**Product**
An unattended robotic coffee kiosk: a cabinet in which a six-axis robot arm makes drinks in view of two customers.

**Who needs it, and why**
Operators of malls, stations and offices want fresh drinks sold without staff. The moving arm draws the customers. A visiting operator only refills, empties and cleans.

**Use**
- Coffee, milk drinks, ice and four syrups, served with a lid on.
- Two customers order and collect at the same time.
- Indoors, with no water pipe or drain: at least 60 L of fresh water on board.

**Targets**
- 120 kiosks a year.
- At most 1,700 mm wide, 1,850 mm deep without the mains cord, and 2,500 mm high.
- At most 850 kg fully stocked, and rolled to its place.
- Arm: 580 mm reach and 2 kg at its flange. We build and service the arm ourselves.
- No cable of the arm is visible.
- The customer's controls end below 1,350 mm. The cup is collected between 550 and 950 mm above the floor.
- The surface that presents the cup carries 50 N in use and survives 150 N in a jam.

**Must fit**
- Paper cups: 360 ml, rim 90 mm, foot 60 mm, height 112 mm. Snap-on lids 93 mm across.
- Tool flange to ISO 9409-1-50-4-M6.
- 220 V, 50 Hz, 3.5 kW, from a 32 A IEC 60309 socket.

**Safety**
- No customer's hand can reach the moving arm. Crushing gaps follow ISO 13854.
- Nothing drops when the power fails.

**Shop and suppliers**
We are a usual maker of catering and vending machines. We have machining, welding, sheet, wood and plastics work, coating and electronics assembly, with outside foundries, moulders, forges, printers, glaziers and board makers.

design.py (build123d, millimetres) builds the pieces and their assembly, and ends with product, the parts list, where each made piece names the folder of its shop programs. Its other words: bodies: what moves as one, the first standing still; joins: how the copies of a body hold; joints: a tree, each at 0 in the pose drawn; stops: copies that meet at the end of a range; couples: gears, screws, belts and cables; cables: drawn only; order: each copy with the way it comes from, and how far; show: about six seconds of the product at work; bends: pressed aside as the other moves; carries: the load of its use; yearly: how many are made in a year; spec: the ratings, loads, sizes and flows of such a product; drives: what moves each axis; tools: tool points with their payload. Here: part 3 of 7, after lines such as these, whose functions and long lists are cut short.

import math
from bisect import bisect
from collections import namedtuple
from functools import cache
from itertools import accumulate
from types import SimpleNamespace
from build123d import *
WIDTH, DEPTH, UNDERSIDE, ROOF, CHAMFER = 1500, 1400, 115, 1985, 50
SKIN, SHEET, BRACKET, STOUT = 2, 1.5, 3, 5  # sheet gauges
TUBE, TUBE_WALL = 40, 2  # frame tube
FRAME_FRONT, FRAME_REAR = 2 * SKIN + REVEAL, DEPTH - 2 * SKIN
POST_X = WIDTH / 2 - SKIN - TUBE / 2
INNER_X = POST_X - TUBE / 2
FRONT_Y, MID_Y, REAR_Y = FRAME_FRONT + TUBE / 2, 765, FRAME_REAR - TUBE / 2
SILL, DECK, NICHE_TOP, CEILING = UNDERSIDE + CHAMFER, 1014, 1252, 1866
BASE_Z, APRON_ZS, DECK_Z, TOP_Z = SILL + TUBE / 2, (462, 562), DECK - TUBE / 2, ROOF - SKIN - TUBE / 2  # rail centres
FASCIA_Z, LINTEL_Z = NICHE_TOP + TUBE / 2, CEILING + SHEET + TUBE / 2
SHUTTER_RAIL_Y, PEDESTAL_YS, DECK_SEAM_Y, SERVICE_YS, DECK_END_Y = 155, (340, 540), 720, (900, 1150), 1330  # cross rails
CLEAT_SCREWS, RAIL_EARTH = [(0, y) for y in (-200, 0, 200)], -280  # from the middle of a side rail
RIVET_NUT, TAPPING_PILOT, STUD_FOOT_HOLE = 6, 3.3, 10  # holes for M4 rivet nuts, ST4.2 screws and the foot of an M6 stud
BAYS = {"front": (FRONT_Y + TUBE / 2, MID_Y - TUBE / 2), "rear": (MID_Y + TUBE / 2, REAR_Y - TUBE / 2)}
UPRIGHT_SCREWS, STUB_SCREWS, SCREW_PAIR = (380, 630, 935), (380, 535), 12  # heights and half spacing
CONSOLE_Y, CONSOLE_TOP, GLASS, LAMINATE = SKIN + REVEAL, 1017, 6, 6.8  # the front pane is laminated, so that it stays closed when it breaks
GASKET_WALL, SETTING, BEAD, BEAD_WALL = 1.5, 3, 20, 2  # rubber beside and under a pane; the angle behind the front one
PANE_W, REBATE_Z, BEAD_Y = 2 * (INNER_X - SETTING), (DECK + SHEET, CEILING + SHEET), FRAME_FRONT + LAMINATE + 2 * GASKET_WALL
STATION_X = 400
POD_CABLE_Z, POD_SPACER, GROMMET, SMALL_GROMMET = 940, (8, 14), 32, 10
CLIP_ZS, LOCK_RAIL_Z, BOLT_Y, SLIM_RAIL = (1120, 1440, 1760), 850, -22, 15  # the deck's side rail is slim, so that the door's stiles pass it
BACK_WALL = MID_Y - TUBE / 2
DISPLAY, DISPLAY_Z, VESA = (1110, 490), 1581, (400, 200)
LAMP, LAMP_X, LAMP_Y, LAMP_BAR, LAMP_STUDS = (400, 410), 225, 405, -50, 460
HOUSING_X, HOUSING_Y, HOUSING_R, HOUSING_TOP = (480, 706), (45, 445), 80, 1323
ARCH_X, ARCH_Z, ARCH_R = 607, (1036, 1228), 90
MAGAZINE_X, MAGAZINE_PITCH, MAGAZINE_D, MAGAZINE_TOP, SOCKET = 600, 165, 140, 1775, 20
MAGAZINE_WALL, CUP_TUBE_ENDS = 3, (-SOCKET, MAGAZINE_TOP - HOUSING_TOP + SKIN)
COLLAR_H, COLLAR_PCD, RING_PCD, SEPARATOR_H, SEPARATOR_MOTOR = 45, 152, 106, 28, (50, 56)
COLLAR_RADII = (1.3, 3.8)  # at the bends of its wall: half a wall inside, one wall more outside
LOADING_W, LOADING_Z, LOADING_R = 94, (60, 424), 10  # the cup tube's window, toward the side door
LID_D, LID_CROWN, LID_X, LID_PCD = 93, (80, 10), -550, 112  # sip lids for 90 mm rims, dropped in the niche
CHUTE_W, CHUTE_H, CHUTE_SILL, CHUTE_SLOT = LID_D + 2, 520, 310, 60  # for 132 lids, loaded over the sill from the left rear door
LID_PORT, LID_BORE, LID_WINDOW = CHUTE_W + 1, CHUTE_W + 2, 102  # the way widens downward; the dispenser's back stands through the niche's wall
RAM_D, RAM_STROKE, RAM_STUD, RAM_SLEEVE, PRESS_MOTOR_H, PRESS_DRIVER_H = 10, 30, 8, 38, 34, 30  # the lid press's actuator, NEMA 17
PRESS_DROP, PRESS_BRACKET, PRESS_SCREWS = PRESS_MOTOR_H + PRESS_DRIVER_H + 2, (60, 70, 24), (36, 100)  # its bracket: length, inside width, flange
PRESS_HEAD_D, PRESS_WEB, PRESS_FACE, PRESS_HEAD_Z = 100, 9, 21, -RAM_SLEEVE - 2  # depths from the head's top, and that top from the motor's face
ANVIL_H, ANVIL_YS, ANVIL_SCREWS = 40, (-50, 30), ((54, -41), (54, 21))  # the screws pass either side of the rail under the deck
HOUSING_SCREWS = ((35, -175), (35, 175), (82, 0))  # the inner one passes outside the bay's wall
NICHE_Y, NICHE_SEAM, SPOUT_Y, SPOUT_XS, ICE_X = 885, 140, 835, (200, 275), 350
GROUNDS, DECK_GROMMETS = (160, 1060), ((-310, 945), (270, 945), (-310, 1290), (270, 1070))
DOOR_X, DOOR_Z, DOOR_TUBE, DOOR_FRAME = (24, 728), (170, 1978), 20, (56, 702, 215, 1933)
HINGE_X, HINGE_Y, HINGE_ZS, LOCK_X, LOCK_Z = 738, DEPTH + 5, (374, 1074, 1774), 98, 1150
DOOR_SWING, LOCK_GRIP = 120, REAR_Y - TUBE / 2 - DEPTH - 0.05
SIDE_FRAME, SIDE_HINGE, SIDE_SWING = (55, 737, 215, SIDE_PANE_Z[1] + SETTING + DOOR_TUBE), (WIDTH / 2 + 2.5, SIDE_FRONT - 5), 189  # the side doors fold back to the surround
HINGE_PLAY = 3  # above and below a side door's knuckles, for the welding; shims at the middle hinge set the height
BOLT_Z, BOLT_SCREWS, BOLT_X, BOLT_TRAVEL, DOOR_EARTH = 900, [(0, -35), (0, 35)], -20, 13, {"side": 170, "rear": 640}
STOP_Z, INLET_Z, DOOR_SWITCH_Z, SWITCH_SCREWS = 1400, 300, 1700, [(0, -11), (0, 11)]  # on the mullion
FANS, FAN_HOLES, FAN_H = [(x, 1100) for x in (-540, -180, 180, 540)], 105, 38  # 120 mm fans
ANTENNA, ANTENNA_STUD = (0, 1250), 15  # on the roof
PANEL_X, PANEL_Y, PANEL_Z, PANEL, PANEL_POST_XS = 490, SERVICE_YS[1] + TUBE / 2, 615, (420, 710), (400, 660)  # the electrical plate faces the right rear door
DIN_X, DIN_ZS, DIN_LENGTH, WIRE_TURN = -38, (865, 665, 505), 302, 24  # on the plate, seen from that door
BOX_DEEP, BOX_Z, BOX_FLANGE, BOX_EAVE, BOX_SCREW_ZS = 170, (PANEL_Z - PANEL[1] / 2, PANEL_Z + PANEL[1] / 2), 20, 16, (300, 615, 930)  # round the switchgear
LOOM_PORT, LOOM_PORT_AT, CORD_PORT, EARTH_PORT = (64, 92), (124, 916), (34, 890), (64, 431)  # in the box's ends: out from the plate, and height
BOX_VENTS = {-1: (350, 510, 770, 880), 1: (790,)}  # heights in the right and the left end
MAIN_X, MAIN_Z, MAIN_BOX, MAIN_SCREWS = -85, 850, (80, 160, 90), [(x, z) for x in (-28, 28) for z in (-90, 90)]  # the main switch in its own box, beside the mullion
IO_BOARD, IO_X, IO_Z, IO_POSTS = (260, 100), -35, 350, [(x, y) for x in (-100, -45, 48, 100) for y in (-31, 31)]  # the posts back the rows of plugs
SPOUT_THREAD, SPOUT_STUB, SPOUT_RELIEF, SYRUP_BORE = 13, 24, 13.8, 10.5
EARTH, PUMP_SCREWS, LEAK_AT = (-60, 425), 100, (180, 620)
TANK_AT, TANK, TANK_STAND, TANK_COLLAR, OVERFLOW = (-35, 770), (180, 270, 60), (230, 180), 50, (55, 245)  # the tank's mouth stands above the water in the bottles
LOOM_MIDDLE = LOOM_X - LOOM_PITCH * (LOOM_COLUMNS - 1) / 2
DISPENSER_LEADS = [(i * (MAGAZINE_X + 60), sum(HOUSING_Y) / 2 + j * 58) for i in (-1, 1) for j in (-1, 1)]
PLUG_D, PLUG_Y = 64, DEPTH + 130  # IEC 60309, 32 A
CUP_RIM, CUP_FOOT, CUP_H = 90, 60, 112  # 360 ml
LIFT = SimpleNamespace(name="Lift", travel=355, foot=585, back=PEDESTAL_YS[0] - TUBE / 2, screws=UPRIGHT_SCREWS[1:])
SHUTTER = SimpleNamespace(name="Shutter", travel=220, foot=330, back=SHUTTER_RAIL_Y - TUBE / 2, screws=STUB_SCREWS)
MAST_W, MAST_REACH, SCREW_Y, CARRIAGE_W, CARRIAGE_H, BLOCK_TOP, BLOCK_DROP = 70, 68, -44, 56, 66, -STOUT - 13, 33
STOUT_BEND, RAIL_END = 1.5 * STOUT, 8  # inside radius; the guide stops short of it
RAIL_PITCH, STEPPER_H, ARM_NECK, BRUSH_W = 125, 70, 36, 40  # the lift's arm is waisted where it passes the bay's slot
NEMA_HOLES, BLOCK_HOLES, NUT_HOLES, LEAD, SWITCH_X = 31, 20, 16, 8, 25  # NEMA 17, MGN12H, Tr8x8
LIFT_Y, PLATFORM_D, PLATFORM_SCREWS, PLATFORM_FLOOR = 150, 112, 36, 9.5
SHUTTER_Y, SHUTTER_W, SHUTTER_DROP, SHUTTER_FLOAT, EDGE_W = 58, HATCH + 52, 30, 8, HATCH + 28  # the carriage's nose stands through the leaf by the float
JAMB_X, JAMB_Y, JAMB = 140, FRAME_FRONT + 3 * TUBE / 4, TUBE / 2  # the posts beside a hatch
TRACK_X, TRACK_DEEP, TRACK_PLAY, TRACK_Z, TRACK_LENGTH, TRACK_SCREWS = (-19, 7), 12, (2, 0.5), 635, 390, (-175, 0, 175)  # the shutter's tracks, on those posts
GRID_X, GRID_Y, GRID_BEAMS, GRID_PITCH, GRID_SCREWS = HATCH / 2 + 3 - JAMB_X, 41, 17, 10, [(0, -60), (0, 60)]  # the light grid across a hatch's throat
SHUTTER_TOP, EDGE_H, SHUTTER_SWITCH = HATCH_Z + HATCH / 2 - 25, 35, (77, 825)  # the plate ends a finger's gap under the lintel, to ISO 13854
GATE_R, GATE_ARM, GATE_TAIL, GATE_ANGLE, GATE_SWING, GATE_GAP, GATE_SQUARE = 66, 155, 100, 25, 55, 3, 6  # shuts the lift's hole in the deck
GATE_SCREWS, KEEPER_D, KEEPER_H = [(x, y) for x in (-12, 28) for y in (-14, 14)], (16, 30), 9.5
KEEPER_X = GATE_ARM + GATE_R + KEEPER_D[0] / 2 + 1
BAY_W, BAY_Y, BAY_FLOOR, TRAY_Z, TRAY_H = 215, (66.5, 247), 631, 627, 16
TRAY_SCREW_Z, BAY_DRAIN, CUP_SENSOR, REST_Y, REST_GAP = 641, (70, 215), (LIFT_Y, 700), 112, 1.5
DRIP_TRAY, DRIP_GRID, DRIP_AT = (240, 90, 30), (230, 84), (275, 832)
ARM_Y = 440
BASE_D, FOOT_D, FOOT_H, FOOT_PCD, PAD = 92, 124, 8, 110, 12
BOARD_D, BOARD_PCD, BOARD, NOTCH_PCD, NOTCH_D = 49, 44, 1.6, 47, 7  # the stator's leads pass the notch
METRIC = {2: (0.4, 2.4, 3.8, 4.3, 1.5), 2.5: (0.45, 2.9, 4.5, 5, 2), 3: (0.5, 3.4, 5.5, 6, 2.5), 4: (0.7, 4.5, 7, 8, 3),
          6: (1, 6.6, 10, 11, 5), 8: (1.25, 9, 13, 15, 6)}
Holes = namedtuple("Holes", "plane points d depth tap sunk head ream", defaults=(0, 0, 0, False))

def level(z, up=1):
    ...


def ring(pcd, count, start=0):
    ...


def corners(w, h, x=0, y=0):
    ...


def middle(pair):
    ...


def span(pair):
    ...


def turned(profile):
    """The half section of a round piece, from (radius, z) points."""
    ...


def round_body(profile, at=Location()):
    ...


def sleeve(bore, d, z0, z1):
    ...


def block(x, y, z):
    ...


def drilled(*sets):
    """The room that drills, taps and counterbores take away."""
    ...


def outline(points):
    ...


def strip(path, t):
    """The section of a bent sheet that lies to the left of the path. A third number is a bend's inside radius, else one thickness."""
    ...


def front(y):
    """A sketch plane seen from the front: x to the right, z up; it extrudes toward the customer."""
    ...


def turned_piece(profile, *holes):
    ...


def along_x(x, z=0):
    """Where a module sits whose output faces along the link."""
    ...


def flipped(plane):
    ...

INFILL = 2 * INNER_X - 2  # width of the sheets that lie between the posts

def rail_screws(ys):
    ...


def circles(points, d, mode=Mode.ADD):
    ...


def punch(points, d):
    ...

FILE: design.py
def make_side_hinge_post_leaf():
    with BuildPart() as leaf:  # lies in the dark joint behind the surround
        for z in ((-40, -20 - HINGE_PLAY), (20 + HINGE_PLAY, 40)):
            add([round_body([(0, z[0]), (4, z[0]), (4, z[1]), (0, z[1])]), block((INNER_X + TUBE - SIDE_HINGE[0], -1), (-14, 0), z)])
        Cylinder(2.5, 80, mode=Mode.SUBTRACT)
    return leaf.part


def make_side_hinge_door_leaf():
    with BuildPart() as leaf:
        Cylinder(4, 40)
        add(block((WIDTH / 2 - SIDE_HINGE[0], 0), (0, 17), (-20, 20)))
        Cylinder(2.6, 40, mode=Mode.SUBTRACT)
    return leaf.part


def make_side_hinge_pin():
    return turned_piece([(0, -38), (2.5, -38, 0.6), (2.5, 40), (3.8, 40), (3.8, 42, 1), (0, 42)])


def make_glass_clip():
    """z = 0 lies on the stile's inner face; the nose reaches down to the pane."""
    nose, glass = DOOR_TUBE / 2 + 0.5, GLASS - DOOR_TUBE
    with BuildPart() as clip:
        extrude(Plane.XZ * outline([(-7, 0), (nose, 0), (nose, glass), (nose + 9, glass), (nose + 9, BRACKET, 3), (-7, BRACKET)]), amount=15, both=True)
        Hole(2.3)
    return clip.part


def make_guard_lock():
    """y = 0 lies on the middle post's front face; the door's tongue comes in from +X."""
    with BuildPart() as lock:
        add([block((-42, -6), (BOLT_Y - 24, 0), (-50, 50)), block((-6, 8), (-3, 0), (-50, 50))])
        add(block((-32, -5), (BOLT_Y - 11, BOLT_Y - 2), (-12, 12)), mode=Mode.SUBTRACT)
        with Locations((BOLT_X, BOLT_Y, 0)):
            Cylinder(4.04, 30, rotation=(90, 0, 0), mode=Mode.SUBTRACT)
        add(drilled(Holes(front(-3), BOLT_SCREWS, 5.5, 4)), mode=Mode.SUBTRACT)
    return lock.part


def make_door_tongue():
    with BuildPart() as tongue:
        with BuildSketch(Plane.XZ):
            add(outline([(17, -10), (17, 10), (BOLT_X - 9, 10, 4), (BOLT_X - 9, -10, 4)]))
            with Locations((BOLT_X, 0)):
                RectangleRounded(10, 12, 2, mode=Mode.SUBTRACT)
        extrude(amount=-BRACKET)
    return tongue.part


def make_lock_body():
    with BuildPart() as body:
        revolve(turned([(6.04, 4), (14, 4, 1.5), (14, 0), (11, 0), (11, LOCK_GRIP + 0.1, 0.5), (6.04, LOCK_GRIP + 0.1)]), Axis.Z)
        add([block(x, (-11, 11), (LOCK_GRIP, 0)) for x in ((-12, -10), (10, 12))], mode=Mode.SUBTRACT)
    return body.part


def make_lock_core():
    with BuildPart() as core:
        revolve(turned([(0, 5), (8, 5), (8, 4.05), (6, 4.05), (6, LOCK_GRIP), (2, LOCK_GRIP), (2, LOCK_GRIP + 8), (0, LOCK_GRIP + 8)]), Axis.Z)
        with BuildSketch(level(LOCK_GRIP)):
            Rectangle(6, 6)
            Circle(2, mode=Mode.SUBTRACT)
        extrude(amount=-2.8)
        with Locations((0, 0, 5)):
            Box(8, 2, 8, mode=Mode.SUBTRACT)
    return core.part


def make_lock_cam():
    with BuildPart() as cam:
        with BuildSketch(level(LOCK_GRIP)):
            SlotCenterPoint((-30, 0), (0, 0), 20)
            Rectangle(6.1, 6.1, mode=Mode.SUBTRACT)
        extrude(amount=-3)
    return cam.part


# ---------------------------------------------------------------- chamber

HOUSING_AT = [Pos(s * MAGAZINE_X, middle(HOUSING_Y), DECK + SHEET) * Rot(0, 0, 90 + 90 * s) for s in (-1, 1)]
MAGAZINES = [(0, -MAGAZINE_PITCH / 2), (0, MAGAZINE_PITCH / 2)]
ANVIL_AT = HOUSING_AT[1] * Pos(*MAGAZINES[0])
PRESS_Z = HOUSING_TOP - SKIN - PRESS_DROP
BEAD_SCREWS, DECK_SCREWS = rail_screws([FRONT_Y]), rail_screws((PEDESTAL_YS[1], DECK_SEAM_Y))
APPLIANCES = {"Syrup unit": (-510, 1110, 340, 340), "Coffee machine": (-20, 1110, 540, 340), "Ice maker": (490, 1120, 400, 380)}  # x, y, width, depth


def appliance_feet(name, x=0, y=0):
    return corners(APPLIANCES[name][2] - 140, 260, x, y)


def plan(at, x, y):
    return tuple((at * Pos(x, y)).position)[:2]


def make_deck():
    with BuildPart() as deck:
        with BuildSketch():
            ys = (FRAME_FRONT + 1, DECK_SEAM_Y + 8)
            with Locations((0, middle(ys))):
                Rectangle(INFILL, span(ys))
            punch([(0, ARM_Y)], FOOT_D + 3)
            punch([(-STATION_X, LIFT_Y), (STATION_X, LIFT_Y)], PLATFORM_D + 4)
            punch(BEAD_SCREWS + DECK_SCREWS, 5)
            punch(DISPENSER_LEADS, SMALL_GROMMET)
            punch([plan(at, *p) for at in HOUSING_AT for p in HOUSING_SCREWS] + [plan(ANVIL_AT, *p) for p in ANVIL_SCREWS], TAPPING_PILOT)
            for s in (-1, 1):
                punch([plan(at, 0, 0) for at in (gate_at(s), *gate_eyes(s))], 12.5)
                punch([plan(gate_motor_at(s), *p) for p in GATE_SCREWS], METRIC[4][1])
                punch([plan(gate_at(s), KEEPER_X, 0)], RIVET_NUT)
        extrude(amount=SHEET)
    return deck.part


def make_shelf():
    with BuildPart() as shelf:
        with BuildSketch():
            ys = (DECK_SEAM_Y + 8.5, DECK_END_Y + TUBE / 2)
            with Locations((0, middle(ys))):
                Rectangle(INFILL, span(ys))
            punch([GROUNDS], 120)
            punch(DECK_GROMMETS, GROMMET)
            punch(rail_screws((SERVICE_YS[0], DECK_END_Y)), 5)
            with Locations(DRIP_AT):
                Rectangle(DRIP_GRID[0] + 2, DRIP_GRID[1] + 2, mode=Mode.SUBTRACT)
            punch([p for name, (x, y, *_) in APPLIANCES.items() for p in appliance_feet(name, x, y)], 7)
        extrude(amount=SHEET)
    return shelf.part


def make_ceiling():
    with BuildPart() as ceiling:
        with BuildSketch():
            ends = (BEAD_Y + BEAD + 3, BACK_WALL - SHEET)
            with Locations((0, middle(ends))):
                Rectangle(INFILL, span(ends))
            for ys in ((-LAMP[1] / 2, LAMP_BAR - 10), (LAMP_BAR + 10, LAMP[1] / 2)):
                with Locations(*((s * LAMP_X, LAMP_Y + middle(ys)) for s in (-1, 1))):
                    Rectangle(LAMP[0], span(ys), mode=Mode.SUBTRACT)
        extrude(amount=SHEET)
    return ceiling.part


def make_ceiling_light():
    with BuildPart() as light:
        with BuildSketch():
            Rectangle(LAMP[0] + 20, LAMP[1] + 20)
        extrude(amount=10)
        with BuildSketch():
            Rectangle(40, LAMP_STUDS + 16)
            punch(ring(LAMP_STUDS, 2, 90), 7)
        extrude(amount=3)
    return light.part


def make_back_wall():
    with BuildPart() as wall:
        with BuildSketch(Plane.XZ):
            with Locations((0, middle((NICHE_TOP - 3, LINTEL_Z)))):
                Rectangle(INFILL, LINTEL_Z - NICHE_TOP + 3)
            with Locations((0, DISPLAY_Z)):
                Rectangle(DISPLAY[0] + 2, DISPLAY[1] + 2, mode=Mode.SUBTRACT)
        extrude(amount=SHEET)
    return wall.part


def make_display_strap():
    with BuildPart() as strap:  # VESA 400 x 200
        with BuildSketch(Plane.XZ):
            with Locations((0, middle((FASCIA_Z, LINTEL_Z)))):
                RectangleRounded(50, LINTEL_Z - FASCIA_Z, 3)
            punch([(0, DISPLAY_Z + s * VESA[1] / 2) for s in (-1, 1)], 7)
        extrude(amount=-BRACKET)
    return strap.part


def make_display():
    with BuildPart() as display:
        Box(*DISPLAY, TUBE + 5, align=(Align.CENTER, Align.CENTER, Align.MAX))
        with Locations(*corners(*VESA)):
            Hole(3, 12)
    return display.part


def make_niche_panel(xs):
    """Roof, wall and foot of the niche under the display; the wall is in two lengths."""
    foot = DECK + SHEET
    with BuildPart() as niche:
        extrude(Plane.YZ.offset(xs[0]) * strip([(BACK_WALL + 1, NICHE_TOP - SHEET), (NICHE_Y, NICHE_TOP - SHEET), (NICHE_Y, foot), (SERVICE_YS[0] + 12, foot)], SHEET), amount=span(xs))
        with BuildSketch(level(DECK)):
            circles([(x, y) for x, y in rail_screws((MID_Y, SERVICE_YS[0])) if xs[0] < x < xs[1]], 5)
            if xs[0] < ICE_X < xs[1]:
                circles([(x, SPOUT_Y) for x in SPOUT_XS], 16.5)
                circles([(ICE_X, SPOUT_Y)], 62)
        extrude(amount=NICHE_TOP - DECK, mode=Mode.SUBTRACT)
        if xs[0] < LID_X < xs[1]:  # for the lid dispenser
            with BuildSketch(level(NICHE_TOP)), Locations((LID_X, SPOUT_Y)):
                Circle(LID_PORT / 2)
                Rectangle(CHUTE_SLOT, NICHE_Y - SPOUT_Y, align=(Align.CENTER, Align.MIN))
                circles(ring(LID_PCD, 4, 45), TAPPING_PILOT)
                with Locations((0, NICHE_Y - SPOUT_Y)):
                    Rectangle(LID_WINDOW, 6 * SHEET)
            extrude(amount=-SHEET - SEPARATOR_H - 1, mode=Mode.SUBTRACT)
    return niche.part


def spout():
    """M16 x 1.5 through the niche's roof, with a stub for the hose."""
    return [(2.5, -30), (5, -30), (10, -18), (10, 0, 0.3), (8, 0), (8, SPOUT_THREAD, 1), (4, SPOUT_THREAD), (4, SPOUT_STUB, 0.5), (2.5, SPOUT_STUB)]


def syrup_spout():
    """The four syrup tubes run right through it, so that the flavours meet only in the cup."""
    r = SYRUP_BORE / 2
    return [(r, -30), (7, -30), (10, -18), (10, 0, 0.3), (8, 0), (8, SPOUT_THREAD, 1), (r, SPOUT_THREAD)]


def make_spout(profile):
    with BuildPart() as nozzle:
        revolve(turned(profile), Axis.Z)
        revolve(sleeve(SPOUT_RELIEF, 20, 0, 3), Axis.Z, mode=Mode.SUBTRACT)
    return nozzle.part


def housing_path(inset):
    """A side housing from above, about the line of its magazines; the left one opens toward +X."""
    wall, mouth, y = MAGAZINE_X - HOUSING_X[1], MAGAZINE_X - HOUSING_X[0] - inset, span(HOUSING_Y) / 2 - inset
    return [(wall, -y), (mouth, -y, HOUSING_R - SHEET), (mouth, y, HOUSING_R - SHEET), (wall, y)]


HOUSING_H = HOUSING_TOP - DECK - SHEET


def make_housing_cheek(side):
    """One of the two cheeks, which are welded together and ground flush."""
    path = housing_path(0)
    seam = (path[1][0], 0)
    with BuildPart() as housing:
        extrude(strip([seam, *path[2:]] if side > 0 else [*path[:2], seam], SHEET), amount=HOUSING_H)
        with BuildSketch(Plane.XZ):
            with Locations((MAGAZINE_X - ARCH_X + 150, middle(ARCH_Z) - DECK - SHEET)):
                RectangleRounded(300, span(ARCH_Z), ARCH_R)
        extrude(amount=span(HOUSING_Y), both=True, mode=Mode.SUBTRACT)
    return housing.part


def make_housing_top():
    with BuildPart() as top:
        with BuildSketch():
            add(outline(housing_path(SHEET)))
            with Locations(*MAGAZINES):
                Circle(MAGAZINE_D / 2 + 1, mode=Mode.SUBTRACT)
                punch(ring(COLLAR_PCD, 4, 45), 4.8)
        extrude(amount=-SKIN)
    return top.part


def make_press_housing_top():
    with BuildPart() as top:
        with BuildSketch():
            add(outline(housing_path(SHEET)))
            punch(corners(*PRESS_SCREWS, *MAGAZINES[0]), 5.5)
        extrude(amount=-SKIN)
    return top.part


def make_housing_foot():
    with BuildPart() as foot:
        with BuildSketch():
            add(outline(housing_path(SHEET)))
            RectangleRounded(140, 300, 20, mode=Mode.SUBTRACT)
            punch(HOUSING_SCREWS, 4.8)
        extrude(amount=SKIN)
    return foot.part


def make_cup_tube():
    with BuildPart() as tube:
        revolve(sleeve(MAGAZINE_D - 2 * MAGAZINE_WALL, MAGAZINE_D, *CUP_TUBE_ENDS), Axis.Z)
        with BuildSketch(Plane.YZ):
            with Locations((0, middle(LOADING_Z))):
                RectangleRounded(LOADING_W, span(LOADING_Z), LOADING_R)
        extrude(amount=-MAGAZINE_D, mode=Mode.SUBTRACT)
    return tube.part


def make_dropper_collar():
    """Seats the tube and funnels the stack to the separator."""
    r, throat, (inner, outer) = MAGAZINE_D / 2 + 1.1, CUP_RIM / 2 + 2.5, COLLAR_RADII
    funnel = [(throat, -COLLAR_H), (throat + 0.3, 12 - COLLAR_H, outer), (r - 4, -SOCKET, outer), (r, -SOCKET, inner), (r + 0.4, 0)]
    outside = [(r + 2.9, 0), (r + 2.5, -SOCKET - 2.5, outer), (r - 3.2, -SOCKET - 2.5, inner), (throat + 2.7, 10.5 - COLLAR_H, inner), (throat + 2.4, -COLLAR_H)]
    with BuildPart() as collar:
        revolve(Plane.XZ * outline([(0, 0), *outside, (0, -COLLAR_H)]), Axis.Z)
        with BuildSketch():
            circles(ring(COLLAR_PCD, 4, 45), 9)
        extrude(amount=-14, taper=1)
        with BuildSketch(level(-COLLAR_H)):
            circles(ring(RING_PCD, 4, 45), 8.4)
        extrude(amount=COLLAR_H - SOCKET - 3, taper=-1)
        revolve(Plane.XZ * outline([(0, 0), (0, -COLLAR_H), *funnel]), Axis.Z, mode=Mode.SUBTRACT)
        for plane, pcd, deep in ((level(0, -1), COLLAR_PCD, 12), (level(-COLLAR_H), RING_PCD, 11)):
            with BuildSketch(plane):
                circles(ring(pcd, 4, 45), 3.5)
            extrude(amount=deep, taper=0.6, mode=Mode.SUBTRACT)
    return collar.part


def separator(bore, pcd):
    """Its scroll cams carry the stack by the lowest rim at half its height, and strip one cup or lid off at each turn."""
    with BuildPart() as unit:
        with BuildSketch():
            Circle(MAGAZINE_D / 2)
            with Locations((-MAGAZINE_D / 2, 0)):
                RectangleRounded(*SEPARATOR_MOTOR, 8)  # gear motor
            Circle(bore / 2, mode=Mode.SUBTRACT)
        extrude(amount=-SEPARATOR_H)
        add(drilled(Holes(level(-SEPARATOR_H, -1), ring(pcd, 4, 45), 4.8, SEPARATOR_H + 1, sunk=SEPARATOR_H - 3.5, head=8.6)), mode=Mode.SUBTRACT)
    return unit.part


def make_cup_separator():
    return separator(CUP_RIM + 5, RING_PCD)


def make_lid_dispenser():
    return separator(LID_BORE, LID_PCD)


def make_lid_chute():
    """Seven sides of an octagon round the stack. Two fingers lower the lids along the slot at the back, which is wide open above the sill."""
    r, slot = CHUTE_W / 2, CHUTE_SLOT / 2
    side = r * math.tan(math.pi / 8)
    half = [(slot, r + side - slot), (r, side), (r, -side), (side, -r)]
    with BuildPart() as chute:
        extrude(strip(half + [(-x, y) for x, y in half[::-1]], SHEET), amount=CHUTE_H)
        extrude(Plane.YZ * outline([(-CHUTE_W, 0), (CHUTE_W, 0), (CHUTE_W, CHUTE_SILL), (side - 6, CHUTE_SILL, 3), (side - 6, CHUTE_H, 10), (-CHUTE_W, CHUTE_H)]),
                amount=CHUTE_W, both=True, mode=Mode.INTERSECT)
    return chute.part


def make_press_bracket():
    """Hangs under the housing's top; z = 0 is the motor's face, here and for the actuator."""
    long, wide, flange = PRESS_BRACKET
    half = [(wide / 2 + flange, PRESS_DROP), (wide / 2, PRESS_DROP), (wide / 2, 0)]
    with BuildPart() as bracket:
        extrude(Plane.YZ * strip(half + [(-y, z) for y, z in half[::-1]], SKIN), amount=long / 2, both=True)
        with BuildSketch(level(PRESS_DROP)):
            circles([(0, 0)], 22.5)  # NEMA 17
            circles(corners(NEMA_HOLES, NEMA_HOLES), 3.8)
            circles(corners(*PRESS_SCREWS), TAPPING_PILOT)
        extrude(amount=-PRESS_DROP - SKIN, mode=Mode.SUBTRACT)
    return bracket.part


def make_press_actuator():
    """A captive linear stepper: the sleeve guides the ram, and keeps it from turning."""
    r, end = RAM_D / 2 + 0.03, -RAM_STROKE - 5
    with BuildPart() as motor:
        with BuildSketch() as square:
            Rectangle(42, 42)
            chamfer(square.vertices(), 4)
        extrude(amount=PRESS_MOTOR_H)
        with BuildSketch(level(PRESS_MOTOR_H)):  # encoder and driver
            RectangleRounded(42, 42, 2)
        extrude(amount=PRESS_DRIVER_H)
        revolve(turned([(0, 0), (11, 0), (11, -2), (9, -2), (9, -RAM_SLEEVE, 0.5), (0, -RAM_SLEEVE)]), Axis.Z)
        revolve(turned([(0, RAM_STROKE + 1), (3.03, RAM_STROKE + 1), (3.03, -1), (r + 1.5, -1), (r + 1.5, end), (r, end), (r, -RAM_SLEEVE), (0, -RAM_SLEEVE)]), Axis.Z, mode=Mode.SUBTRACT)
        add(drilled(Holes(level(0, -1), corners(NEMA_HOLES, NEMA_HOLES), 3, 7, tap=6)), mode=Mode.SUBTRACT)
    return motor.part


def make_press_ram():
    r, tip = RAM_D / 2, PRESS_HEAD_Z - RAM_STUD
    return turned_piece([(0, RAM_STROKE), (3, RAM_STROKE), (3, -1), (r + 1.5, -1), (r + 1.5, -5), (r, -5), (r, PRESS_HEAD_Z), (3, PRESS_HEAD_Z), (3, tip, 0.6), (0, tip)])


def press_head():
    """Its cone centres the lid, and its ring face bears right over the cup's rim; the lid's crown stays free."""
    r, seat, crown = PRESS_HEAD_D / 2, LID_D / 2 + 0.5, LID_CROWN[0] / 2 + 2
    return ([(2.5, 0), (r, 0, 2), (r, -PRESS_FACE - 3, 0.3), (seat + 2, -PRESS_FACE - 3), (seat, -PRESS_FACE), (crown, -PRESS_FACE, 0.5), (crown, -PRESS_WEB, 1), (2.5, -PRESS_WEB)],
            Holes(level(0), [(0, 0)], 6, PRESS_WEB + 4, tap=PRESS_WEB + 2))


def make_press_head():
    return turned_piece(*press_head())


def make_lid_anvil():
    """The cup stands on it while the press comes down."""
    r = CUP_FOOT / 2 + 4
    with BuildPart() as anvil:
        extrude(front(ANVIL_YS[1]) * strip([(-r, ANVIL_H - BRACKET), (r, ANVIL_H - BRACKET), (r, 0), (ANVIL_SCREWS[0][0] + 10, 0)], BRACKET), amount=span(ANVIL_YS))
        with Locations(*ANVIL_SCREWS):
            Hole(2.5)
    return anvil.part


def make_cup():
    r, foot = CUP_RIM / 2, CUP_FOOT / 2
    return turned_piece([(0, 5), (foot - 0.5, 5), (foot - 0.8, 0), (foot, 0), (r - 3, CUP_H - 3), (r, CUP_H - 3), (r, CUP_H, 1), (r - 3.2, CUP_H), (foot, 5.6), (0, 5.6)])


# ---------------------------------------------------------------- cup lifts and shutters

def mast_height(a):
    return a.travel + CARRIAGE_H


def rail_holes(a):
    gaps = (mast_height(a) - 2 * RAIL_END - 20) // RAIL_PITCH
    return [(0, mast_height(a) / 2 + RAIL_PITCH * (k - gaps / 2)) for k in range(gaps + 1)]


def switch_points(a):
    return [(SWITCH_X, 22), (SWITCH_X, mast_height(a) - 22)]


def mast_screws(a):
    return [(x, z - a.foot) for z in a.screws for x in (-SCREW_PAIR, SCREW_PAIR)]


def mast_holes(a):
    return (Holes(front(-STOUT), rail_holes(a) + switch_points(a), 3, 8, tap=6.5), Holes(level(mast_height(a) + STOUT), [(0, SCREW_Y)], 10, 7, ream=True))


def make_mast(a):
    top = mast_height(a) + STOUT
    with BuildPart() as mast:
        extrude(Plane.YZ * strip([(-MAST_REACH, -STOUT), (0, -STOUT, STOUT_BEND), (0, top, STOUT_BEND), (-MAST_REACH, top)], STOUT), amount=MAST_W / 2, both=True)
        with BuildSketch():  # NEMA 17, with room to line the screw up
            circles([(0, SCREW_Y)], 23)
            circles(corners(NEMA_HOLES, NEMA_HOLES, 0, SCREW_Y), 3.8)
        extrude(amount=-STOUT, mode=Mode.SUBTRACT)
        with BuildSketch(Plane.XZ):
            circles(mast_screws(a), METRIC[4][1])
        extrude(amount=STOUT, mode=Mode.SUBTRACT)
        add(drilled(*mast_holes(a)), mode=Mode.SUBTRACT)
    return mast.part


def carriage_holes(a):
    nut = Holes(level(0), [(x, SCREW_Y) for x, _ in ring(NUT_HOLES, 2)], 3, 8, tap=6.5)
    runner = Holes(flipped(front(BLOCK_TOP)), corners(BLOCK_HOLES, BLOCK_HOLES, 0, BLOCK_DROP), METRIC[3][1], STOUT + 2)
    if a is LIFT:
        return nut, runner, Holes(level(0), [(x, LIFT_Y - a.back) for x, _ in ring(PLATFORM_SCREWS, 2)], 4, 9, tap=7)
    return nut, runner


def make_carriage(a):
    """z = 0 is its top. The lift's runs on as an arm under the platform; the shutter's as a nose through a slot in the leaf."""
    end = LIFT_Y - 25 if a is LIFT else SHUTTER_Y - BRACKET - SHUTTER_FLOAT
    with BuildPart() as carriage:
        extrude(Plane.YZ * strip([(BLOCK_TOP, -CARRIAGE_H), (BLOCK_TOP, 0, STOUT_BEND), (end - a.back, 0)], STOUT), amount=CARRIAGE_W / 2, both=True)
        with BuildSketch():
            circles([(0, SCREW_Y)] + [(0, LIFT_Y - a.back)] * (a is LIFT), 9)  # for the lead screw, and under the platform's drain
            if a is LIFT:
                with Locations(*((s * (ARM_NECK + CARRIAGE_W) / 2, BAY_Y[1] - a.back) for s in (-1, 1))):
                    SlotOverall(CARRIAGE_W, 16)
        extrude(amount=-STOUT, mode=Mode.SUBTRACT)
        add(drilled(*carriage_holes(a)), mode=Mode.SUBTRACT)
    return carriage.part


def rail_section(play):
    x, y = 6 + play, -STOUT
    return outline([(-x, y), (-x, y - 4), (1 - x, y - 5), (-x, y - 6), (-x, y - 8 - play), (x, y - 8 - play), (x, y - 6), (x - 1, y - 5), (x, y - 4), (x, y)])


def make_guide_rail(a):
    with BuildPart() as rail:
        extrude(level(RAIL_END) * rail_section(0), amount=mast_height(a) - 2 * RAIL_END)
        add(drilled(Holes(front(-STOUT - 8), rail_holes(a), 3.5, 9, sunk=4.5, head=6)), mode=Mode.SUBTRACT)
    return rail.part


def make_guide_block():
    with BuildPart() as runner:
        add(block((-13.5, 13.5), (BLOCK_TOP, -STOUT - 3), (-22.5, 22.5)))
        extrude(rail_section(0.03), amount=30, both=True, mode=Mode.SUBTRACT)
        with BuildSketch(front(BLOCK_TOP)):
            with Locations(*corners(BLOCK_HOLES, BLOCK_HOLES)):
                Circle(1.5)
        extrude(amount=-4, mode=Mode.SUBTRACT)
    return runner.part


def make_stepper():
    with BuildPart() as motor:
        with BuildSketch() as square:
            Rectangle(42, 42)
            chamfer(square.vertices(), 4)
        extrude(amount=-40)
        Cylinder(20, STEPPER_H, align=(Align.CENTER, Align.CENTER, Align.MAX))  # brake
        Cylinder(11, 4)
        Hole(4.03, 36)
        with Locations(*corners(NEMA_HOLES, NEMA_HOLES)):
            Hole(1.5, 6)
    return motor.part


def make_lead_screw(a):
    return turned_piece([(0, -35.9), (4, -35.9), (4, mast_height(a) + 2 * STOUT, 0.6), (0, mast_height(a) + 2 * STOUT)])


def make_lead_nut():
    return turned_piece([(4.04, 0), (11, 0), (11, -3.5), (5, -3.5), (5, -15), (4.04, -15)], Holes(level(0), ring(NUT_HOLES, 2), METRIC[3][1], 4))


def platform():
    r, floor = PLATFORM_D / 2, PLATFORM_FLOOR
    return ([(4, 0), (r, 0, 1), (r, floor + 1.5, 1), (CUP_FOOT / 2 + 5, floor + 1.5), (CUP_FOOT / 2 + 3, floor), (4, floor)],
            Holes(level(floor), ring(PLATFORM_SCREWS, 2), METRIC[4][1], floor + 1.5, sunk=floor - STOUT, head=8.5))


def make_platform():
    return turned_piece(*platform())


def make_shutter():
    """It hangs on the carriage's nose, which only lifts and lowers it: the tracks alone set its plane."""
    low, high = -SHUTTER_DROP, SHUTTER_TOP - SHUTTER.foot - mast_height(SHUTTER)
    with BuildPart() as shutter:
        with BuildSketch(Plane.XZ):
            with Locations((0, middle((low, high)))):
                RectangleRounded(SHUTTER_W, high - low, 3)
            Rectangle(CARRIAGE_W + 6, STOUT + 0.6, align=(Align.CENTER, Align.MAX), mode=Mode.SUBTRACT)
        extrude(amount=BRACKET)
    return shutter.part


TRACK_HOLES = Holes(Plane.XZ, [(0, z) for z in TRACK_SCREWS], METRIC[4][1], TRACK_DEEP + 2)

def track_section():
    """About its screws, with y = 0 on the post's back."""
    (mouth, back), floor = TRACK_X, SHUTTER_W / 2 + TRACK_PLAY[0] - JAMB_X
    y0, y1 = (SHUTTER_Y - JAMB_Y - JAMB / 2 + y for y in (-BRACKET - TRACK_PLAY[1], TRACK_PLAY[1]))
    return [(mouth, 0), (back, 0), (back, TRACK_DEEP), (mouth, TRACK_DEEP), (mouth, y1), (floor, y1), (floor, y0), (mouth, y0)]


def make_shutter_track():
    with BuildPart() as track:
        with BuildSketch():
            Polygon(*track_section(), align=None)
        extrude(amount=TRACK_LENGTH / 2, both=True)
        add(drilled(TRACK_HOLES), mode=Mode.SUBTRACT)
    return track.part


def make_light_grid():
    """One of a pair; its lugs lie on the post's front, at y = 0."""
    deep, beams = 2 * (GRID_Y - JAMB_Y + JAMB / 2), GRID_BEAMS * GRID_PITCH / 2
    with BuildPart() as bar:
        add(block((GRID_X, -JAMB / 2 - 1), (0, deep), (-beams - 10, beams + 10)))
        add(block((GRID_X, GRID_X + 0.5), (deep / 2 - 4, deep / 2 + 4), (-beams, beams)), mode=Mode.SUBTRACT)  # window
        with BuildSketch(Plane.XZ):
            with Locations(*((GRID_X / 2 + 4, z) for _, z in GRID_SCREWS)):
                RectangleRounded(8 - GRID_X, 16, 2)
            punch(GRID_SCREWS, 5.5)
        extrude(amount=3)
    return bar.part


def make_safety_edge():
    """A hollow rubber switch strip that straddles the shutter's top edge, at z = 0."""
    with BuildPart() as edge:
        with BuildSketch(Plane.YZ):
            add(outline([(-3.5, -8), (3.5, -8), (3.5, EDGE_H, 3), (-3.5, EDGE_H, 3)]))
            Rectangle(BRACKET, 8, align=(Align.CENTER, Align.MAX), mode=Mode.SUBTRACT)
            with Locations((0, EDGE_H / 2)):
                SlotOverall(EDGE_H - 6, 4, rotation=90, mode=Mode.SUBTRACT)
        extrude(amount=EDGE_W / 2, both=True)
    return edge.part


def gate_at(s, swing=0):
    """A gate's pivot on the deck, with X along the gate; it is shut at a swing of 0."""
    lean = math.radians(GATE_ANGLE)
    return Pos(s * (STATION_X - GATE_ARM * math.sin(lean)), LIFT_Y + GATE_ARM * math.cos(lean), DECK + SHEET) * Rot(0, 0, s * (GATE_ANGLE - swing) - 90)


def gate_motor_at(s):
    return Pos(gate_at(s).position) * Pos(0, 0, -SHEET) * Rot(0, 0, 90 + 90 * s)


def gate_eyes(s):
    """The sensors under the gate's tail: shut, and open."""
    return [gate_at(s, swing) * Pos(-GATE_TAIL, 0) for swing in (0, GATE_SWING)]


def make_gate():
    with BuildPart() as gate:
        with BuildSketch() as blank:
            add(outline([(-GATE_TAIL - 10, -6, 3), (-40, -6, 30), (0, -18, 30), (GATE_ARM, -40), (GATE_ARM, 40), (0, 18, 30), (-40, 6, 30), (-GATE_TAIL - 10, 6, 3)]))
            circles([(GATE_ARM, 0)], 2 * GATE_R)
            fillet(blank.vertices().filter_by_position(Axis.X, GATE_ARM - GATE_R, GATE_ARM), 15)
            Rectangle(GATE_SQUARE + 0.1, GATE_SQUARE + 0.1, mode=Mode.SUBTRACT)
        extrude(amount=BRACKET)
    return gate.part


def gate_keeper():
    """The shut gate's nose lies under its head, so that a hand from below can't lift it."""
    (shank, head), bore, under = (d / 2 for d in KEEPER_D), METRIC[4][1] / 2, GATE_GAP + BRACKET + 1
    return [(bore, 0), (shank, 0, 0.3), (shank, under), (head, under, 1), (head, KEEPER_H, 0.5), (bore, KEEPER_H)]


def make_gate_keeper():
    return turned_piece(gate_keeper())


def make_gate_motor():
    with BuildPart() as motor:
        add(block((-20, 38), (-21, 21), (-44, 0)))  # worm gearbox
        with BuildSketch(along_x(38, -23)) as square:
            Rectangle(42, 42)
            chamfer(square.vertices(), 4)
        extrude(amount=40)
        Hole(5.03, 36)
        with Locations(*GATE_SCREWS):
            Hole(2, 9)
    return motor.part


def make_gate_shaft():
    shoulder = SHEET + GATE_GAP
    with BuildPart() as shaft:
        revolve(turned([(0, -36), (5, -36), (5, shoulder), (2, shoulder), (2, shoulder - 8), (0, shoulder - 8)]), Axis.Z)
        with BuildSketch(level(shoulder)):
            Rectangle(GATE_SQUARE, GATE_SQUARE)
            Circle(2, mode=Mode.SUBTRACT)
        extrude(amount=BRACKET - 0.2)
    return shaft.part


def make_slot_brush():
    with BuildPart() as brush:
        add(block((-BRUSH_W / 2, BRUSH_W / 2), (0, SHEET), (TRAY_Z + TRAY_H + 1, LIFT.foot + mast_height(LIFT) - STOUT - 1)))
    return brush.part


TRAY_SCREWS = [(BAY_Y[0] + 30, TRAY_SCREW_Z), (BAY_Y[1] - 30, TRAY_SCREW_Z)]


def make_bay_wall(side):
    """Half of a pickup bay; the lift's arm runs in the slot between the two."""
    path = [(side * BAY_W / 2, BAY_Y[0]), (side * BAY_W / 2, BAY_Y[1]), (side * (ARM_NECK / 2 + 2), BAY_Y[1])]
    with BuildPart() as wall:
        extrude(level(BAY_FLOOR) * strip(path[::side], SHEET), amount=DECK - BAY_FLOOR)
        with BuildSketch(Plane.YZ):
            circles(TRAY_SCREWS + [(SHUTTER_SWITCH[0] + y, SHUTTER_SWITCH[1] + z) for y, z in SWITCH_SCREWS] * (side < 0), RIVET_NUT)
            if side < 0:
                circles([CUP_SENSOR], 12.5)
        extrude(amount=BAY_W, both=True, mode=Mode.SUBTRACT)
    return wall.part


def make_tray(w, deep, high, drain, screws=()):
    """A trough of those outside sizes; its two ends are welded on all round."""
    with BuildPart() as tray:
        extrude(Plane.XZ * strip([(-w / 2, high), (-w / 2, 0), (w / 2, 0), (w / 2, high)], SHEET), amount=deep / 2, both=True)
        with Locations(drain):
            Hole(6.25)
        if screws:
            with BuildSketch(Plane.YZ):
                circles(screws, 5)
            extrude(amount=w, both=True, mode=Mode.SUBTRACT)
    return tray.part


def make_tray_end(w, high):
    with BuildPart() as end:
        extrude(Plane.XZ * outline([(-w / 2, high), (-w / 2, 0, 2 * SHEET), (w / 2, 0, 2 * SHEET), (w / 2, high)]), amount=SHEET / 2, both=True)
    return end.part


BAY_TRAY = (BAY_W + 2 * SHEET, span(BAY_Y) + 2, TRAY_H + 6)


def make_bay_tray():
    y = middle(BAY_Y)
    return make_tray(*BAY_TRAY, (BAY_DRAIN[0], BAY_DRAIN[1] - y), [(at - y, z - TRAY_Z) for at, z in TRAY_SCREWS])


def make_bay_tray_front():
    """Its ears share the tracks' middle screws, which ties the bay to the frame at a set distance from the shutter."""
    with BuildPart() as end:
        with BuildSketch(Plane.XZ):
            RectangleRounded(2 * (JAMB_X + TRACK_X[1]), TRAY_H, 2, align=(Align.CENTER, Align.MIN))
            punch([(s * JAMB_X, TRACK_Z - TRAY_Z) for s in (-1, 1)], 5.5)
        extrude(amount=SHEET / 2, both=True)
    return end.part


def make_platform_rest():
    """A bridge across the tray, just under the lowered platform's front: it takes the weight of a leaning hand off the lift's arm."""
    x, top = BAY_W / 2 - 6, LIFT.foot + CARRIAGE_H - REST_GAP - TRAY_Z - SHEET
    half = [(x - 24, 4, 2), (x - 20, 0), (x, 0), (x, top / 2, 2), (CUP_FOOT / 2, top, 5)]
    with BuildPart() as rest:
        extrude(Plane.XZ * outline(half + [(-p[0], *p[1:]) for p in half[::-1]]), amount=BRACKET / 2, both=True)
    return rest.part


def make_drip_grid():
    """Stands in the drip tray, flush with the shelf, and lifts out for cleaning."""
    x, high = DRIP_GRID[0] / 2, DRIP_TRAY[2]
    with BuildPart() as grid:
        extrude(Plane.XZ * strip([(x, 0), (x, high), (-x, high), (-x, 0)], SHEET), amount=DRIP_GRID[1] / 2, both=True)
        with BuildSketch(level(high)):
            with GridLocations(12, 0, 12, 1):
                SlotOverall(64, 6, rotation=90)
            circles(ring(DRIP_GRID[0] - 54, 2), 25)  # finger holes
        extrude(amount=-SHEET, mode=Mode.SUBTRACT)
    return grid.part


def make_drain():
    return turned_piece([(3, 1), (9, 1, 0.5), (9, 0), (6, 0), (6, -12, 0.6), (4, -12), (4, -26, 0.5), (3, -26)])


def make_beam_sensor():
    return turned_piece([(0, 1.5), (8, 1.5, 0.5), (8, 0), (6, 0), (6, -30, 0.6), (0, -30)])


def make_limit_switch():
    """Inductive: the carriage passes 2 mm over its face without touching."""
    with BuildPart() as switch:
        add(block((-6, 6), (-14, 14), (0, 11)))
        add(drilled(Holes(level(11), [(0, 0)], METRIC[3][1], 12, sunk=7.5, head=6)), mode=Mode.SUBTRACT)
    return switch.part


# ---------------------------------------------------------------- appliances, tanks and electrics

def make_case(w, deep, high, r=0):
    with BuildPart() as case:
        with BuildSketch():
            RectangleRounded(w, deep, r) if r else Rectangle(w, deep)
        extrude(amount=high)
    return case.part


def appliance(name, high):
    """An appliance's cabinet, with four M6 feet."""
    with BuildPart() as case:
        with BuildSketch():
            RectangleRounded(*APPLIANCES[name][2:], 15)
        extrude(amount=high)
        with Locations(*appliance_feet(name)):
            Hole(3, 14)
    return case.part


def make_coffee_machine():
    """It faces the rear doors, with its service door beside the mullion; only the hose to the spout leaves at its back."""
    case = appliance("Coffee machine", 560)
    with BuildPart() as machine:
        add(case)
        for x in (-130, 130):  # bean hoppers
            add(round_body([(0, 560), (40, 560), (95, 640), (95, 760, 6), (0, 760)], Pos(x, 0)))
        x, y, _, deep = APPLIANCES["Coffee machine"]
        with Locations((SPOUT_XS[0] - x, -deep / 2, 370 - SHEET)):
            Cylinder(10, 60, rotation=(90, 0, 0))  # hose union
        with Locations((GROUNDS[0] - x - 15, deep / 2, 330)):
            Box(170, 12, 400)  # service door
            with Locations((-65, 12)):
                Box(12, 16, 100)
        with Locations((GROUNDS[0] - x, GROUNDS[1] - y)):
            Hole(55, 150)  # grounds chute
    return machine.part


def make_ice_maker():
    case, (x, y, _, deep) = appliance("Ice maker", 640), APPLIANCES["Ice maker"]
    mouth, z = SPOUT_Y - y, NICHE_TOP - DECK + 1
    with BuildPart() as maker:
        add(case)
        extrude(Plane.YZ.offset(ICE_X - x) * outline([(mouth - 35, z), (mouth + 35, z), (mouth + 35, z + 30), (-deep / 2, z + 90), (-deep / 2, z + 190), (mouth - 35, z + 60)]), amount=35, both=True)
        with Locations((ICE_X - x, mouth, z)):
            Hole(28, 45)
        with Locations((0, deep / 2, 150)), Locations(*((0, 0, 20 * k) for k in range(8))):
            Box(300, 8, 8, mode=Mode.SUBTRACT)  # condenser grille
    return maker.part


def make_syrup_unit():
    case = appliance("Syrup unit", 220)
    with BuildPart() as unit:
        add(case)
        with Locations((0, 0, 220)), GridLocations(150, 150, 2, 2):
            Hole(41, 60)
    return unit.part


def make_bottle(d, high, neck):
    """Full, with the way for its suction hose."""
    return turned_piece([(0, 0), (d / 2, 0, d / 20), (d / 2, 0.72 * high), (neck / 2, 0.88 * high), (neck / 2, high), (neck / 5, high), (neck / 5, 10), (0, 10)])


def make_transfer_tank():
    bottle = make_bottle(*TANK)
    with BuildPart() as tank:
        add(bottle)
        with BuildSketch(along_x(*OVERFLOW)):  # overflow stub
            Circle(4)
        extrude(amount=TANK[2] / 3 - OVERFLOW[0])
        with BuildSketch(along_x(*OVERFLOW)):
            Circle(3)
        extrude(amount=-OVERFLOW[0], mode=Mode.SUBTRACT)
    return tank.part


def make_bin(w, deep, high, r):
    with BuildPart() as tub:
        with BuildSketch():
            RectangleRounded(w, deep, r)
        extrude(amount=high)
        with BuildSketch(level(3)):
            RectangleRounded(w - 6, deep - 6, r - 3)
        extrude(amount=high, mode=Mode.SUBTRACT)
    return tub.part


def make_milk_fridge():
    with BuildPart() as fridge:
        with BuildSketch():
            RectangleRounded(240, 400, 10)
        extrude(amount=480)
        add([block((-118, 118), (200, 225), (20, 478)), block((-105, -90), (225, 240), (200, 360))])  # door and handle
    return fridge.part


def make_water_pump():
    with BuildPart() as pump:
        with BuildSketch():
            RectangleRounded(PUMP_SCREWS + 20, 90, 8)
            punch(ring(PUMP_SCREWS, 2), 5)
        extrude(amount=3)
        add(block((-35, 35), (-80, -20), (3, 85)))
        with Locations((0, 35, 40)):
            Cylinder(32, 110, rotation=(90, 0, 0))
    return pump.part


def make_manifold():
    with BuildPart() as manifold:
        with BuildSketch():
            RectangleRounded(20, PUMP_SCREWS + 14, 4)
            punch(ring(PUMP_SCREWS, 2, 90), 5)
        extrude(amount=3)
        add(block((-10, 10), (-42, 42), (3, 24)))
    return manifold.part


def make_grommet(hole, bore, t):
    """Its cone starts in the hole, and snaps through."""
    r = hole / 2
    return turned_piece([(bore / 2, -2), (r - 0.5, -2), (r + min(1.3, 0.07 * hole), 0), (r, 0), (r, t), (r + 3, t), (r + 3, t + 2), (bore / 2, t + 2)])


PANEL_SCREWS = [(PANEL_X - x + s * SCREW_PAIR, z) for s, x in zip((1, -1), PANEL_POST_XS) for z in UPRIGHT_SCREWS[::2]]
PANEL_PORT = (PANEL_X - LOOM_MIDDLE, LOOM_PORT_AT[1])
DIN_SCREWS = (DIN_X - 100, DIN_X + 100)  # their nuts lie between the two posts
BOX_SCREWS = [(s * (PANEL[0] / 2 - BOX_FLANGE + 8), z) for s in (-1, 1) for z in BOX_SCREW_ZS]
PANEL_NUTS = {4: [(x, z) for z in DIN_ZS for x in DIN_SCREWS] + [EARTH], 2.5: [(IO_X + x, IO_Z + y) for x, y in IO_POSTS]}


def make_electrical_plate():
    with BuildPart() as plate:
        with BuildSketch():
            with Locations((0, PANEL_Z)):
                RectangleRounded(PANEL[0], PANEL[1] - 1, 2)
            punch(PANEL_SCREWS + BOX_SCREWS, 5.5)
            punch(PANEL_NUTS[4], 5.4)
            punch(PANEL_NUTS[2.5], 4.2)
            with Locations(PANEL_PORT):
                RectangleRounded(*LOOM_PORT, 6, mode=Mode.SUBTRACT)
        extrude(amount=SKIN)
    return plate.part


def box_wall(side):
    """The face toward +x of one of the box's ends, in the plate's frame; its own x runs out from the plate, y up."""
    return Plane(origin=(side * (PANEL[0] - SHEET) / 2 + SHEET / 2, 0, 0), x_dir=(0, 0, 1), z_dir=(-1, 0, 0))


def make_box_end(side):
    """A channel between the electrical plate and the cover. The left one takes the mains cord and the rear loom; the right one has the low vents, away from the waste."""
    x, lip = side * PANEL[0] / 2, side * (PANEL[0] / 2 - BOX_FLANGE)
    with BuildPart() as end:
        extrude(front(BOX_Z[1]) * strip([(lip, SKIN), (x, SKIN), (x, BOX_DEEP), (lip, BOX_DEEP)][::side], SHEET), amount=span(BOX_Z))
        with BuildSketch(box_wall(side)):
            with Locations(*((BOX_DEEP / 2, z) for z in BOX_VENTS[side])), GridLocations(0, 10, 1, 10):
                SlotOverall(90, 4)
            if side > 0:
                with Locations(LOOM_PORT_AT):
                    RectangleRounded(*LOOM_PORT, 6)
                circles([CORD_PORT], 22.5)
            else:
                circles([EARTH_PORT], SMALL_GROMMET)
        extrude(amount=SHEET, mode=Mode.SUBTRACT)
        for z, d in ((SKIN, TAPPING_PILOT), (BOX_DEEP - SHEET, RIVET_NUT)):
            with BuildSketch(level(z)):
                circles(BOX_SCREWS, d)
            extrude(amount=SHEET, mode=Mode.SUBTRACT)
    return end.part


def make_box_lid():
    """The box's roof, whose eave leads drips past the cover, and its floor, on which the cover stands while its screws are out."""
    with BuildPart() as lid:
        with BuildSketch(Plane.XZ):
            Rectangle(PANEL[0] + 8, BOX_DEEP + BOX_EAVE, align=(Align.CENTER, Align.MIN))
        extrude(amount=-SHEET)
    return lid.part


def make_box_cover():
    with BuildPart() as cover:
        with BuildSketch():
            with Locations((0, PANEL_Z)):
                RectangleRounded(PANEL[0], PANEL[1] - 4, 3)
            punch(BOX_SCREWS, 5.5)
        extrude(amount=SHEET)
    return cover.part


def make_loom_entry(t):
    """The frame of a brush entry; its bristles are left out."""
    with BuildPart() as entry:
        for z, grow, thick in ((-2, 2, 2), (0, 0, t), (t, 8, 2)):
            with BuildSketch(level(z)):
                RectangleRounded(LOOM_PORT[0] + grow, LOOM_PORT[1] + grow, 6 + grow / 2)
                RectangleRounded(LOOM_PORT[0] - 6, LOOM_PORT[1] - 6, 3, mode=Mode.SUBTRACT)
            extrude(amount=thick)
    return entry.part


def make_din_rail():
    """EN 60715, 35 x 7.5."""
    half = [(13.5, 0), (13.5, 6.5), (17.5, 6.5), (17.5, 7.5), (12.5, 7.5), (12.5, 1)]
    with BuildPart() as rail:
        extrude(Plane.YZ * outline(half + [(-y, z) for y, z in half[::-1]]), amount=DIN_LENGTH / 2, both=True)
        with Locations(*((x - DIN_X, 0) for x in DIN_SCREWS)):
            Hole(2.6)
    return rail.part


def make_rail_device(w, h, deep):
    """A unit whose foot hooks round the rail's lips; its terminals stand on the two shoulders."""
    half = [(17.5, 7.5), (17.5, 6.5), (16, 6.5), (16, 4), (h / 2, 4), (h / 2, 0.7 * deep), (h / 2 - 14, 0.7 * deep), (h / 2 - 14, deep)]
    with BuildPart() as device:
        extrude(Plane.YZ * outline(half + [(-y, z) for y, z in half[::-1]]), amount=w / 2, both=True)
    return device.part


def make_leakage_breaker():
    """The cord comes in from below, and leaves toward the electrical box; the toggle stands under a clear flap."""
    (w, h, deep), z = MAIN_BOX, CORD_PORT[0] - BRACKET
    gland = [(0, 0), (13, 0), (13, 20, 4), (0, 20)]
    with BuildPart() as unit:
        with BuildSketch():
            RectangleRounded(w, h, 6)
        extrude(amount=deep - 12)
        with BuildSketch():
            with Locations(*MAIN_SCREWS):
                RectangleRounded(14, 24, 4)
            punch(MAIN_SCREWS, 5)
        extrude(amount=3)
        with BuildSketch(level(deep - 12)):
            RectangleRounded(w - 24, h / 2, 4)
        extrude(amount=12)
        add([round_body(gland, Pos(0, -h / 2, z) * Rot(90, 0, 0)), round_body(gland, Pos(-w / 2, CORD_PORT[1] - MAIN_Z, z) * Rot(0, -90, 0))])
    return unit.part


def make_antenna():
    return turned_piece([(0, 16), (27, 16, 6), (27, 0), (6, 0), (6, -ANTENNA_STUD, 0.6), (0, -ANTENNA_STUD)])


def make_io_board():
    with BuildPart() as board:
        with BuildSketch():
            Rectangle(*IO_BOARD)
            punch(IO_POSTS, 2.7)
        extrude(amount=BOARD)
    return board.part


def make_fan():
    with BuildPart() as fan:
        with BuildSketch():
            RectangleRounded(120, 120, 6)
            Circle(57, mode=Mode.SUBTRACT)
            Circle(22)
            with PolarLocations(39, 7):
                Rectangle(42, 9, rotation=20)
            punch(corners(FAN_HOLES, FAN_HOLES), 4.3)
        extrude(amount=-FAN_H)
    return fan.part


def make_stop_button():
    return turned_piece([(0, 30), (20, 30, 4), (20, 18), (11, 18), (11, 6), (15, 6), (15, 0), (11, 0), (11, -16, 1), (9, -16), (9, -56), (0, -56)])


def make_inlet_gland():
    return turned_piece([(6.5, 24), (13, 24, 4), (13, 5), (15, 5), (15, 0), (11, 0), (11, -12, 1), (6.5, -12)])


def make_mains_plug():
    return turned_piece([(0, 0), (14, 0, 2), (16, 30), (PLUG_D / 2, 55), (PLUG_D / 2, 110, 2), (28.5, 110), (28.5, 155), (25, 155), (25, 115), (0, 115)])


def make_door_switch():
    with BuildPart() as switch:
        add(block((-13, 13), (-18, 18), (0, 13)))
        add(drilled(Holes(level(13), SWITCH_SCREWS, METRIC[4][1], 14, sunk=9, head=8.5)), mode=Mode.SUBTRACT)
    return switch.part


# ---------------------------------------------------------------- where each copy sits, what holds it, and the order of assembly

PLACES, BODIES, JOINS, JOINTS, COUPLES, DRIVES, STOPS = {}, {"frame": []}, [], [], [], [], []
UP, DOWN, FORWARD, BACKWARD = (0, 0, 1), (0, 0, -1), (0, -1, 0), (0, 1, 0)


def point(at, *p):
    return [round(v, 3) for v in (at * Pos(*p)).position]


def way(at, *v):
    return [round(c, 6) for c in (at * Pos(*v)).position - at.position]


def place(piece, at=Location(), body="frame"):
    PLACES.setdefault(piece, []).append(at)
    BODIES.setdefault(body, []).append(name := f"{piece}-{len(PLACES[piece])}")
    return name


def join(name, how, *others):
    JOINS.extend([name, other, how] for other in others)
    return name


def put(names, come=None, travel=60, path=None):
    return {"put": [names] if isinstance(names, str) else list(names), **({"from": come, "travel": travel} if come else {"path": path} if path else {})}


def group(name, steps, *args, **kwargs):
    return [{"group": name, "steps": steps}, put("@" + name, *args, **kwargs)]


def screws(piece, at, points, body="frame", travel=0, before=()):
    """Screws or nuts that bear on the plane z = 0 of at, and come from its +z. before: the moves that bring them there, from inside outward."""
    travel = travel or (float(piece.rpartition("x")[2]) if "x" in piece else 16) + 1
    names = [place(piece, at * Pos(*p), body) for p in points]
    return put(names, path=[way(at, 0, 0, travel), *before]) if before else put(names, way(at, *UP), travel)


def weld_studs(piece, sheet, at, points):
    studs = [place(piece, at * Pos(*p)) for p in points]
    join(sheet, "weld", *studs)
    return put(studs, way(at, *UP), 20)


def copy_at(piece, *position):
    return next(f"{piece}-{k}" for k, at in enumerate(PLACES[piece], 1) if (at.position - Vector(position)).length < 0.01)


def rivet_nuts(wall, at, points, body="frame", before=()):
    return put([join(place("Rivet nut M4", at * Pos(*p), body), "crimp", wall) for p in points], path=[way(at, 0, 0, 20), *before])


def earth_steps(wall, at, body="frame", before=()):
    """An earth point of its own, on a land that is masked from the coat. The electrical plate has its nut already."""
    return [*([rivet_nuts(wall, at, [(0, 0)], body, before)] if wall else []),
            *(put(place(piece, at * Pos(0, 0, z), body), path=[way(at, 0, 0, 20), *before]) for piece, z in (("Earth lug", 0), ("Toothed washer", 1))),
            screws(f"Button screw M4x{10 if wall else 6}", at * Pos(0, 0, 1.5), [(0, 0)], body, 20, before)]


def facing(normal, *origin):
    return Plane(origin, DOWN, normal).location


# The two ends of each door's earth strap, and the frame's own earth point
EARTHS = {name: ends for side, s in (("left", -1), ("right", 1)) for name, ends in (
    (side + " side door", (facing((-s, 0, 0), s * INNER_X, middle(BAYS["front"]) + RAIL_EARTH, DECK_Z),
                           facing((-s, 0, 0), s * (INNER_X + TUBE - DOOR_TUBE), DOOR_EARTH["side"], LOCK_RAIL_Z))),
    (side + " door", (facing(FORWARD, s * POST_X, BAYS["rear"][1], BOLT_Z + BOLT_SCREWS[1][1]), facing(FORWARD, s * DOOR_EARTH["rear"], DEPTH - SHEET - DOOR_TUBE, HINGE_ZS[1]))))}
FRAME_EARTH = facing(FORWARD, POST_X, BAYS["rear"][1], BOLT_Z + BOLT_SCREWS[0][1])


def halves(points):
    return [[p for p in points if p[0] * s > 0] for s in (-1, 1)]


def hinge(name, on, moves, at, **more):
    JOINTS.append({"name": name, "type": "hinge", "on": on, "moves": moves, "at": point(at, 0, 0, 0), "axis": way(at, *UP), **more})


def below(z):
    return level(z, -1).location


def behind(y):
    """Faces the rear: local y is minus the height."""
    return Pos(0, y, 0) * Rot(-90, 0, 0)


def mirrored(points):
    return [(x, -y) for x, y in points]


def side_hinges(s):
    return [Pos(s * SIDE_HINGE[0], SIDE_HINGE[1], z) * Rot(0, 90 - 90 * s, 0) for z in HINGE_ZS]


def side_rail(s, bay, z):
    piece, x = ("Deck side rail", INNER_X + SLIM_RAIL / 2) if (bay, z) == ("front", DECK_Z) else (f"{bay.title()} side rail", POST_X)
    return place(piece, Pos(s * x, middle(BAYS[bay]), z) * Rot(-90, 0, -90 * s if bay == "front" else 180 * (z == TOP_Z)))
